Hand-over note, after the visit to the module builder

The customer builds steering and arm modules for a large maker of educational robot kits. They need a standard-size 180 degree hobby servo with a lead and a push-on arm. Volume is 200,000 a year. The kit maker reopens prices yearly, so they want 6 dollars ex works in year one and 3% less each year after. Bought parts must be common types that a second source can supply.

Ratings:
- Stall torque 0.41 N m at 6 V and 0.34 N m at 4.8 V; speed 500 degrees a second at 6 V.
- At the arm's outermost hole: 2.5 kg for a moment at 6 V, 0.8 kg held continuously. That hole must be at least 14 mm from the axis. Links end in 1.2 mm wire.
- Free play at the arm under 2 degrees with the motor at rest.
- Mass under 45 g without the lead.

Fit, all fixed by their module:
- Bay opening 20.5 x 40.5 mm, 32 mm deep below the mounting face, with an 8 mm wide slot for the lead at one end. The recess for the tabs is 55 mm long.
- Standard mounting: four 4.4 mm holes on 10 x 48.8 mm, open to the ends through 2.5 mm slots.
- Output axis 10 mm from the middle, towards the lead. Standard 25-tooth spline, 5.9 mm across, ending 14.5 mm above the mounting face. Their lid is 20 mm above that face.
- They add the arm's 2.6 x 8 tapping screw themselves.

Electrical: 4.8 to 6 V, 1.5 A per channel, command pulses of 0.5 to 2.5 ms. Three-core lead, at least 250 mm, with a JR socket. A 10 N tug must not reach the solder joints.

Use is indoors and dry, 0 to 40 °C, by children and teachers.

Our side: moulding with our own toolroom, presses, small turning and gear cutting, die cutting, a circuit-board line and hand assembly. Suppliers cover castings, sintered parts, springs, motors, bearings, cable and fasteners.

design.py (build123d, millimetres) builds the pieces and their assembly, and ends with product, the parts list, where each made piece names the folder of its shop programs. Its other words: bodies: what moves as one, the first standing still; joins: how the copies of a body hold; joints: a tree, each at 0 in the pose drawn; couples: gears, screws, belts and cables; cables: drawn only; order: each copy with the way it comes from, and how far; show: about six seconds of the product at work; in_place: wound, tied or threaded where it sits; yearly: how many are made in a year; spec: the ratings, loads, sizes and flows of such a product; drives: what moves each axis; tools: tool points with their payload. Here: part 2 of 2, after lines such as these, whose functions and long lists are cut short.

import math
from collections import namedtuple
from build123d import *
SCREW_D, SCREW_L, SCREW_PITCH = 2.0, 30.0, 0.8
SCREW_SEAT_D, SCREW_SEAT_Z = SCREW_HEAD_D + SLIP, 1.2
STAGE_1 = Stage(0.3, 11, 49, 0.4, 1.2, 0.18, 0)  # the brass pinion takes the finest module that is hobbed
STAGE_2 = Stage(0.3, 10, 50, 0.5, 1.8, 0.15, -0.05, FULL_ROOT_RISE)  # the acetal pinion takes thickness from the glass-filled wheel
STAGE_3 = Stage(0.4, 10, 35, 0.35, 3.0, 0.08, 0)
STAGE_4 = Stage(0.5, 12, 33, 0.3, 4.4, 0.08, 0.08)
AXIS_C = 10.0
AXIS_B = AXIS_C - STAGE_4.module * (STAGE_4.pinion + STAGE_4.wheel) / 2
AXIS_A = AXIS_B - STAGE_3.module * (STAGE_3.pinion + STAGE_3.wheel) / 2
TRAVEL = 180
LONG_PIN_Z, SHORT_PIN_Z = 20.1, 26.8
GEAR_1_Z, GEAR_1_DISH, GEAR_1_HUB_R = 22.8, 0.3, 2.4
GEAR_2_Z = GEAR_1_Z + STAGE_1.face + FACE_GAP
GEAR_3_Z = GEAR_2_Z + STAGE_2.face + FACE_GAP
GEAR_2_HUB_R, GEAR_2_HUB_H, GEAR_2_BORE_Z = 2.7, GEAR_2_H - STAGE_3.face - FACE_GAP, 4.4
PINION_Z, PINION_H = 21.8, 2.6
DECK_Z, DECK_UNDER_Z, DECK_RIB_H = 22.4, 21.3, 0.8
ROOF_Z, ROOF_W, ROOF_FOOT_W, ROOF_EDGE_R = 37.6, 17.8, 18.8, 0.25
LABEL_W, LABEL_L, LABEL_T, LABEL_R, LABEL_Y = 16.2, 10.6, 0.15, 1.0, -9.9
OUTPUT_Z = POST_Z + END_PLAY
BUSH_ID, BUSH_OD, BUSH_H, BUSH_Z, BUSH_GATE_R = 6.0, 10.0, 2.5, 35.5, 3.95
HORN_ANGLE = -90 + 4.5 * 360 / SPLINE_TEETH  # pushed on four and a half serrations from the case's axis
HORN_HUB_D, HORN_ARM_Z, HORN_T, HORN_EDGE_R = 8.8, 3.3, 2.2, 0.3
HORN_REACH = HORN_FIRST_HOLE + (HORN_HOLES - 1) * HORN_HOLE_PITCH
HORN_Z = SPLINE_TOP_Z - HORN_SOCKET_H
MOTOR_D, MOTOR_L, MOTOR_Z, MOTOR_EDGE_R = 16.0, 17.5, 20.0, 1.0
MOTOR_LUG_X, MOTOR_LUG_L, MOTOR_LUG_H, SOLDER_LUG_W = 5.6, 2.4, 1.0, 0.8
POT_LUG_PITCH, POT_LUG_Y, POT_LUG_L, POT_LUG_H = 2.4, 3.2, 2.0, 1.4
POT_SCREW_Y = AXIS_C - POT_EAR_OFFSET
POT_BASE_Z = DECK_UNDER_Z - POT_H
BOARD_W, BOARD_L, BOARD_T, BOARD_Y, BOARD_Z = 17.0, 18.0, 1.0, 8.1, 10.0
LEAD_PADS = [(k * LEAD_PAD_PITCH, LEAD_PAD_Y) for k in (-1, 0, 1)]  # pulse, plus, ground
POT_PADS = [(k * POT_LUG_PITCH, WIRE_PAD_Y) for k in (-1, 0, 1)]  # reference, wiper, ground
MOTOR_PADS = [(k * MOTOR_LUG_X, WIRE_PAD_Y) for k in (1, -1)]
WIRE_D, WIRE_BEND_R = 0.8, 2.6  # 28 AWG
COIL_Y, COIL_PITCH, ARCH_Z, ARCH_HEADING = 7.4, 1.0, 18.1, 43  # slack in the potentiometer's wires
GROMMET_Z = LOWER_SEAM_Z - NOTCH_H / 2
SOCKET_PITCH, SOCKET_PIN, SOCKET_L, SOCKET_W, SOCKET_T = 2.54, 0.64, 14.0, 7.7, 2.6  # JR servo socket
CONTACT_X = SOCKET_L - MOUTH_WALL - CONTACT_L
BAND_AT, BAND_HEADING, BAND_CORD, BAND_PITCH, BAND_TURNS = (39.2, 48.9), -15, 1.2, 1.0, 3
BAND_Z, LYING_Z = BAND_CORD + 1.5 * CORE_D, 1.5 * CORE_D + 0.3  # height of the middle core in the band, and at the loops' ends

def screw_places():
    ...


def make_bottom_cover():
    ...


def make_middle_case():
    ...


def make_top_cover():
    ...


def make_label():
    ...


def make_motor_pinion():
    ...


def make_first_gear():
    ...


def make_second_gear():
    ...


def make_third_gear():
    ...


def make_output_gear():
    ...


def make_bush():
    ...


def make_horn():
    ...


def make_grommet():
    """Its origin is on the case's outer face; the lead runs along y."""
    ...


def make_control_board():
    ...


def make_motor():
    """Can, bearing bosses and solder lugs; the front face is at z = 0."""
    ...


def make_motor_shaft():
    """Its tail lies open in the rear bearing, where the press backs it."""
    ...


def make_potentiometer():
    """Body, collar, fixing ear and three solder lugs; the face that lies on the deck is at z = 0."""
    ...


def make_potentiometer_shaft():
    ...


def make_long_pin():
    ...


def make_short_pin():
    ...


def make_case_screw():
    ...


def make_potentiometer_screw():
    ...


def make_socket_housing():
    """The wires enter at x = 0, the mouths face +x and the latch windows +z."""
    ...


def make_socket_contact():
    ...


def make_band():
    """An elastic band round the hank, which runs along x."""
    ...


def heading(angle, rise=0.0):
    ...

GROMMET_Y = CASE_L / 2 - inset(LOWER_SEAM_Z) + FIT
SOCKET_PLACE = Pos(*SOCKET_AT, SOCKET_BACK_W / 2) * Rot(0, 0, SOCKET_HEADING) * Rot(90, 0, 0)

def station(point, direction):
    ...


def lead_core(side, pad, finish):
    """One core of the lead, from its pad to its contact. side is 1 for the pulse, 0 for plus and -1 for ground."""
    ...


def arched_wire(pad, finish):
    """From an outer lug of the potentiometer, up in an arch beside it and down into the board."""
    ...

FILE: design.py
def coiled_wire(pad, finish):
    """From the wiper's lug, once round under the potentiometer, under its screw's head and down into the board."""
    x, y, board_top = pad[0], BOARD_Y + pad[1], BOARD_Z + BOARD_T
    lug = (x, AXIS_C + POT_LUG_Y - POT_LUG_L / 2, POT_BASE_Z - POT_LUG_H + WIRE_D / 2)
    centre, fall = Vector(x + WIRE_BEND_R, COIL_Y, board_top + WIRE_BEND_R + COIL_PITCH), COIL_PITCH / (2 * math.pi * WIRE_BEND_R)
    way = [station(lug, (0, -1, 0))]
    way += [station(centre + heading(180 + turn) * WIRE_BEND_R - (0, 0, COIL_PITCH * turn / 360), heading(270 + turn, -fall)) for turn in range(0, 361, 90)]
    way += [station((x, y + WIRE_BEND_R, board_top + WIRE_BEND_R), (0, -1, 0)), station((x, y, board_top), (0, 0, -1))]
    return {"d": WIRE_D, "finish": finish, "through": way}


def motor_wire(pad, finish):
    """From a lug of the motor, along the floor and up into the board."""
    x, y, z = pad[0], BOARD_Y + pad[1], MOTOR_Z - MOTOR_L - MOTOR_LUG_H + WIRE_D / 2
    way = [station((x, AXIS_A + MOTOR_LUG_L / 2, z), (0, 1, 0)), station((x, y - WIRE_BEND_R, z), (0, 1, 0))]
    way += [station((x, y, z + WIRE_BEND_R), (0, 0, 1)), station((x, y, BOARD_Z), (0, 0, 1))]
    return {"d": WIRE_D, "finish": finish, "through": way}


if __name__ == "__main__":
    case_screw, socket_contact = make_case_screw(), make_socket_contact()
    assembly = Compound(children=[
        Location((0, 0, 0)) * make_middle_case(),  # Middle case-1
        Location((0, 0, 0)) * make_top_cover(),  # Top cover-1
        Location((0, 0, 0)) * make_bottom_cover(),  # Bottom cover-1
        *[Pos(0, 0, SCREW_SEAT_Z) * place * Rot(180, 0, 0) * case_screw for place in screw_places()],  # Case screw
        Location((0, LABEL_Y, ROOF_Z - LABEL_T)) * make_label(),  # Label-1
        Location((0, AXIS_A, MOTOR_Z)) * make_motor(),  # Motor-1
        Location((0, AXIS_A, MOTOR_Z)) * make_motor_shaft(),  # Motor shaft-1
        Location((0, AXIS_A, PINION_Z + PINION_H), (180, 0, -90)) * make_motor_pinion(),  # Motor pinion-1
        Location((0, AXIS_B, LONG_PIN_Z)) * make_long_pin(),  # Long pin-1
        Location((0, AXIS_A, SHORT_PIN_Z)) * make_short_pin(),  # Short pin-1
        Location((0, AXIS_B, GEAR_1_Z), (0, 0, -90)) * make_first_gear(),  # First gear-1
        Location((0, AXIS_A, GEAR_2_Z), (0, 0, 90)) * make_second_gear(),  # Second gear-1
        Location((0, AXIS_B, GEAR_3_Z), (0, 0, -90)) * make_third_gear(),  # Third gear-1
        Location((0, AXIS_C, OUTPUT_Z), (0, 0, -90)) * make_output_gear(),  # Output gear-1
        Location((0, AXIS_C, BUSH_Z)) * make_bush(),  # Bush-1
        Location((0, AXIS_C, HORN_Z), (0, 0, HORN_ANGLE)) * make_horn(),  # Horn-1
        Location((0, AXIS_C, DECK_UNDER_Z)) * make_potentiometer(),  # Potentiometer-1
        Location((0, AXIS_C, DECK_UNDER_Z)) * make_potentiometer_shaft(),  # Potentiometer shaft-1
        Location((0, POT_SCREW_Y, POT_BASE_Z), (180, 0, 0)) * make_potentiometer_screw(),  # Potentiometer screw-1
        Location((0, BOARD_Y, BOARD_Z)) * make_control_board(),  # Control board-1
        Location((0, GROMMET_Y, GROMMET_Z)) * make_grommet(),  # Grommet-1
        SOCKET_PLACE * make_socket_housing(),  # Socket housing-1
        *[SOCKET_PLACE * Pos(CONTACT_X, side * SOCKET_PITCH, 0) * socket_contact for side in (1, 0, -1)],  # Socket contact
        Location((*BAND_AT, BAND_Z), (0, 0, BAND_HEADING)) * make_band(),  # Band-1
    ])

UP, DOWN = [0, 0, 1], [0, 0, -1]
STALL_TORQUE = 0.41  # N m at 6 V
MOTOR = "brushed DC motor 16 x 17.5, 6 V, 19200 rpm, 3 mN m and 1 A stalled, 1.5 shaft with knurled end"
POTENTIOMETER = "rotary potentiometer 5 kohm linear, 220 degrees, flatted 3 mm shaft"
SOCKET = "JR servo socket, 3-way, 2.54 mm, with gilt crimp contacts, 3 A"
GREASE = "plastic-safe silicone gear grease with PTFE, NLGI 1, 0.2 g: on all teeth, both pins, the post, the bush and the thrust faces"
CASE_BLACK = "#232425 plastic"
CASE_SCREWS = [f"Case screw-{k}" for k in range(1, 5)]
CONTACTS = [f"Socket contact-{k}" for k in range(1, 4)]
HORN_HOLE = [*(Vector(0, AXIS_C, HORN_Z + HORN_ARM_Z + HORN_T) + heading(HORN_ANGLE) * HORN_REACH)]

product = {
    "name": "Standard 180 degree hobby servo",
    "yearly": 200000,
    "pieces": {
        "Middle case": {"folder": "middle_case", "material": "PA6-GF30", "finish": CASE_BLACK},
        "Top cover": {"folder": "top_cover", "material": "PA6-GF30", "finish": CASE_BLACK},
        "Bottom cover": {"folder": "bottom_cover", "material": "PA6-GF30", "finish": CASE_BLACK},
        "Label": {"folder": "label", "material": "PET", "finish": "white plastic"},
        "Motor pinion": {"folder": "motor_pinion", "material": "brass C360", "finish": "brass"},
        "First gear": {"folder": "first_gear", "material": "acetal (POM)", "finish": "white plastic"},
        "Second gear": {"folder": "second_gear", "material": "PBT-GF30", "finish": "white plastic"},
        "Third gear": {"folder": "third_gear", "material": "PA6-GF30", "finish": "white plastic"},
        "Output gear": {"folder": "output_gear", "material": "PBT-GF30", "finish": "white plastic"},
        "Bush": {"folder": "bush", "material": "PA6", "finish": "white plastic"},
        "Horn": {"folder": "horn", "material": "PA6-GF30", "finish": "#2e302e plastic"},
        "Grommet": {"folder": "grommet", "material": "TPE", "finish": "black rubber"},
        "Control board": {"folder": "control_board", "material": "FR4", "finish": "green plastic"},
        "Case screw": {"bought": "tapping screw 2 x 30, JCIS pan head, cross recess PH0", "material": "steel", "finish": "blackened steel", "grams": 0.6,
                       "threads": [{"male": True, "d": SCREW_D, "pitch": -SCREW_PITCH, "from": [0, 0, 0], "to": [0, 0, -SCREW_L]}]},
        "Potentiometer screw": {"bought": "TAPPING 2x6"},
        "Long pin": {"bought": "hardened and ground steel pin, DIN 5402 roller 1.5 x 15.8", "material": "steel", "finish": "steel", "grams": 0.2},
        "Short pin": {"bought": "hardened and ground steel pin, DIN 5402 roller 1.5 x 9.8", "material": "steel", "finish": "steel", "grams": 0.1},
        "Motor": {"bought": MOTOR, "material": "steel", "finish": "zinc steel", "grams": 14.5},
        "Motor shaft": {"bought": MOTOR, "material": "steel", "finish": "steel", "grams": 0.3},
        "Potentiometer": {"bought": POTENTIOMETER, "material": "plastic", "finish": "#1c5c3a plastic", "grams": 1.3},
        "Potentiometer shaft": {"bought": POTENTIOMETER, "material": "plastic", "finish": "black plastic", "grams": 0.2},
        "Socket housing": {"bought": SOCKET, "material": "plastic", "finish": "black plastic", "grams": 0.2},
        "Socket contact": {"bought": SOCKET, "material": "phosphor bronze", "finish": "gold", "grams": 0.07},
        "Band": {"bought": "elastic band, 1.2 cord", "material": "rubber", "finish": "black rubber", "grams": 0.1},
    },
    "bodies": {
        "case": ["Middle case-1"],
        "output": ["Output gear-1", "Horn-1", "Potentiometer shaft-1"],
        "third gear": ["Third gear-1"],
        "second gear": ["Second gear-1"],
        "first gear": ["First gear-1"],
        "rotor": ["Motor shaft-1", "Motor pinion-1"],
    },
    "joins": [
        ["Motor pinion-1", "Motor shaft-1", "press"],  # on the shaft's knurl
        ["Motor-1", "Middle case-1", "glue"],
        ["Long pin-1", "Middle case-1", "press"],
        ["Short pin-1", "Middle case-1", "press"],
        ["Bush-1", "Top cover-1", "press"],
        # These two are push fits that come apart by hand; flats and spline carry the torque
        ["Output gear-1", "Potentiometer shaft-1", "press"],
        ["Horn-1", "Output gear-1", "press"],
        ["Label-1", "Top cover-1", "glue"],
    ],
    "joints": [
        {"name": "output", "type": "hinge", "on": "case", "moves": "output", "at": [0, AXIS_C, BUSH_Z], "axis": UP, "range": [-TRAVEL / 2, TRAVEL / 2]},
        {"name": "third gear", "type": "hinge", "on": "case", "moves": "third gear", "at": [0, AXIS_B, GEAR_3_Z], "axis": UP},
        {"name": "second gear", "type": "hinge", "on": "case", "moves": "second gear", "at": [0, AXIS_A, GEAR_2_Z + GEAR_2_HUB_H], "axis": UP},
        {"name": "first gear", "type": "hinge", "on": "case", "moves": "first gear", "at": [0, AXIS_B, GEAR_1_Z], "axis": UP},
        {"name": "rotor", "type": "hinge", "on": "case", "moves": "rotor", "at": [0, AXIS_A, MOTOR_Z], "axis": UP},
    ],
    "couples": [
        {"follows": "third gear", "drive": "output", "ratio": -STAGE_4.wheel / STAGE_4.pinion, "between": ["Third gear-1", "Output gear-1"]},
        {"follows": "second gear", "drive": "third gear", "ratio": -STAGE_3.wheel / STAGE_3.pinion, "between": ["Second gear-1", "Third gear-1"]},
        {"follows": "first gear", "drive": "second gear", "ratio": -STAGE_2.wheel / STAGE_2.pinion, "between": ["First gear-1", "Second gear-1"]},
        {"follows": "rotor", "drive": "first gear", "ratio": -STAGE_1.wheel / STAGE_1.pinion, "between": ["Motor pinion-1", "First gear-1"]},
    ],
    # 3 mN m/A x 0.975 A x 214 x 0.92 a greased stage gives 0.45 N m at 6 V and 0.36 at 4.8 V; 19200 rpm / 214 gives 60 degrees in 0.11 s.
    # With the rotor held, teeth and bearings let the horn turn by about 1.5 degrees, inside the dead band of 1.8.
    "drives": [{"joint": "output", "by": ["Motor-1", "Motor shaft-1"], "rated": 0.34, "peak": STALL_TORQUE, "speed": 500, "brake": False}],
    "tools": [{"on": "Horn-1", "at": HORN_HOLE, "payload_kg": 2.5}],

    # Supply: 4.8 to 6 V, 1 A at stall, from the host through the socket and the red and brown cores to J1; the host stops the servo by cutting it.
    # Logic: 3.3 V, 10 mA, from the board's regulator U2. The command pulse reaches the controller U1 through the orange core and J1.
    # Motor: H-bridge Q1 to Q4 (4 A) through J2 and two wires. Potentiometer: 3.3 V, wiper and ground through three wires to U1's converter.
    # U1's firmware (position loop, centre trim, cut-out at stall) is not part of this design. It is loaded through TP1 on the board's underside, before the bottom cover goes on.
    "cables": [
        lead_core(1, LEAD_PADS[0], "#f08a2c plastic"),
        lead_core(0, LEAD_PADS[1], "#c8281e plastic"),
        lead_core(-1, LEAD_PADS[2], "#5e3028 plastic"),
        arched_wire(POT_PADS[0], "red plastic"),
        coiled_wire(POT_PADS[1], "yellow plastic"),
        arched_wire(POT_PADS[2], "green plastic"),
        motor_wire(MOTOR_PADS[0], "red plastic"),
        motor_wire(MOTOR_PADS[1], "black plastic"),
    ],
    "order": [
        {"put": ["Middle case-1"]},
        {"put": ["Long pin-1", "Short pin-1"], "from": UP, "travel": 12},
        {"group": "motor", "steps": [{"put": ["Motor-1", "Motor shaft-1"]}, {"put": ["Motor pinion-1"], "from": UP, "travel": 6}]},
        {"put": ["@motor"], "from": DOWN, "travel": 25},
        # Potentiometer and lead are soldered to the board on the bench. The board hangs beside the case on 25 mm of wire while the screw is driven;
        # the motor's lugs stand out of the case, and are soldered last.
        {"put": ["Potentiometer-1", "Potentiometer shaft-1"], "from": DOWN, "travel": 30},
        {"put": ["Potentiometer screw-1"], "from": DOWN, "travel": 20},
        {"put": ["Control board-1"], "from": DOWN, "travel": 10},
        {"put": ["Grommet-1"], "from": DOWN, "travel": 6},  # it is on the lead before that is soldered to the board
        # Pins and post are greased, then each gear's teeth and thrust faces as it goes on, then the bush.
        {"put": ["First gear-1"], "from": UP, "travel": 16},
        {"put": ["Second gear-1"], "from": UP, "travel": 14},
        {"put": ["Output gear-1"], "from": UP, "travel": 14},
        {"put": ["Third gear-1"], "from": UP, "travel": 18},
        {"group": "top", "steps": [{"put": ["Top cover-1"]}, {"put": ["Bush-1"], "from": DOWN, "travel": 16}]},
        {"put": ["@top"], "from": UP, "travel": 22},
        {"put": ["Bottom cover-1"], "from": DOWN, "travel": 12},
        {"put": CASE_SCREWS, "from": DOWN, "travel": 32},
        {"put": ["Label-1"], "from": UP, "travel": 8},
        {"put": ["Horn-1"], "from": UP, "travel": 8},
        {"put": ["Socket housing-1", *CONTACTS], "from": UP, "travel": 12},  # the lead comes with its contacts crimped and latched in
        {"put": ["Band-1"], "in_place": "wound"},
    ],
    "show": [
        {"move": {"output": 90}, "seconds": 1.2},
        {"move": {"output": -90}, "seconds": 2.0},
        {"move": {"output": -45}, "seconds": 0.7},
        {"move": {"output": 45}, "seconds": 1.2},
        {"move": {"output": 0}, "seconds": 0.9},
    ],
    # The mass as drawn counts the horn and leaves out about 3 g of lead and wires
    "spec": {"grams": 38, "volts": 6, "watts": 6, "grease": GREASE, "loads": [{"joint": "output", "newton_metres": STALL_TORQUE}]},
}
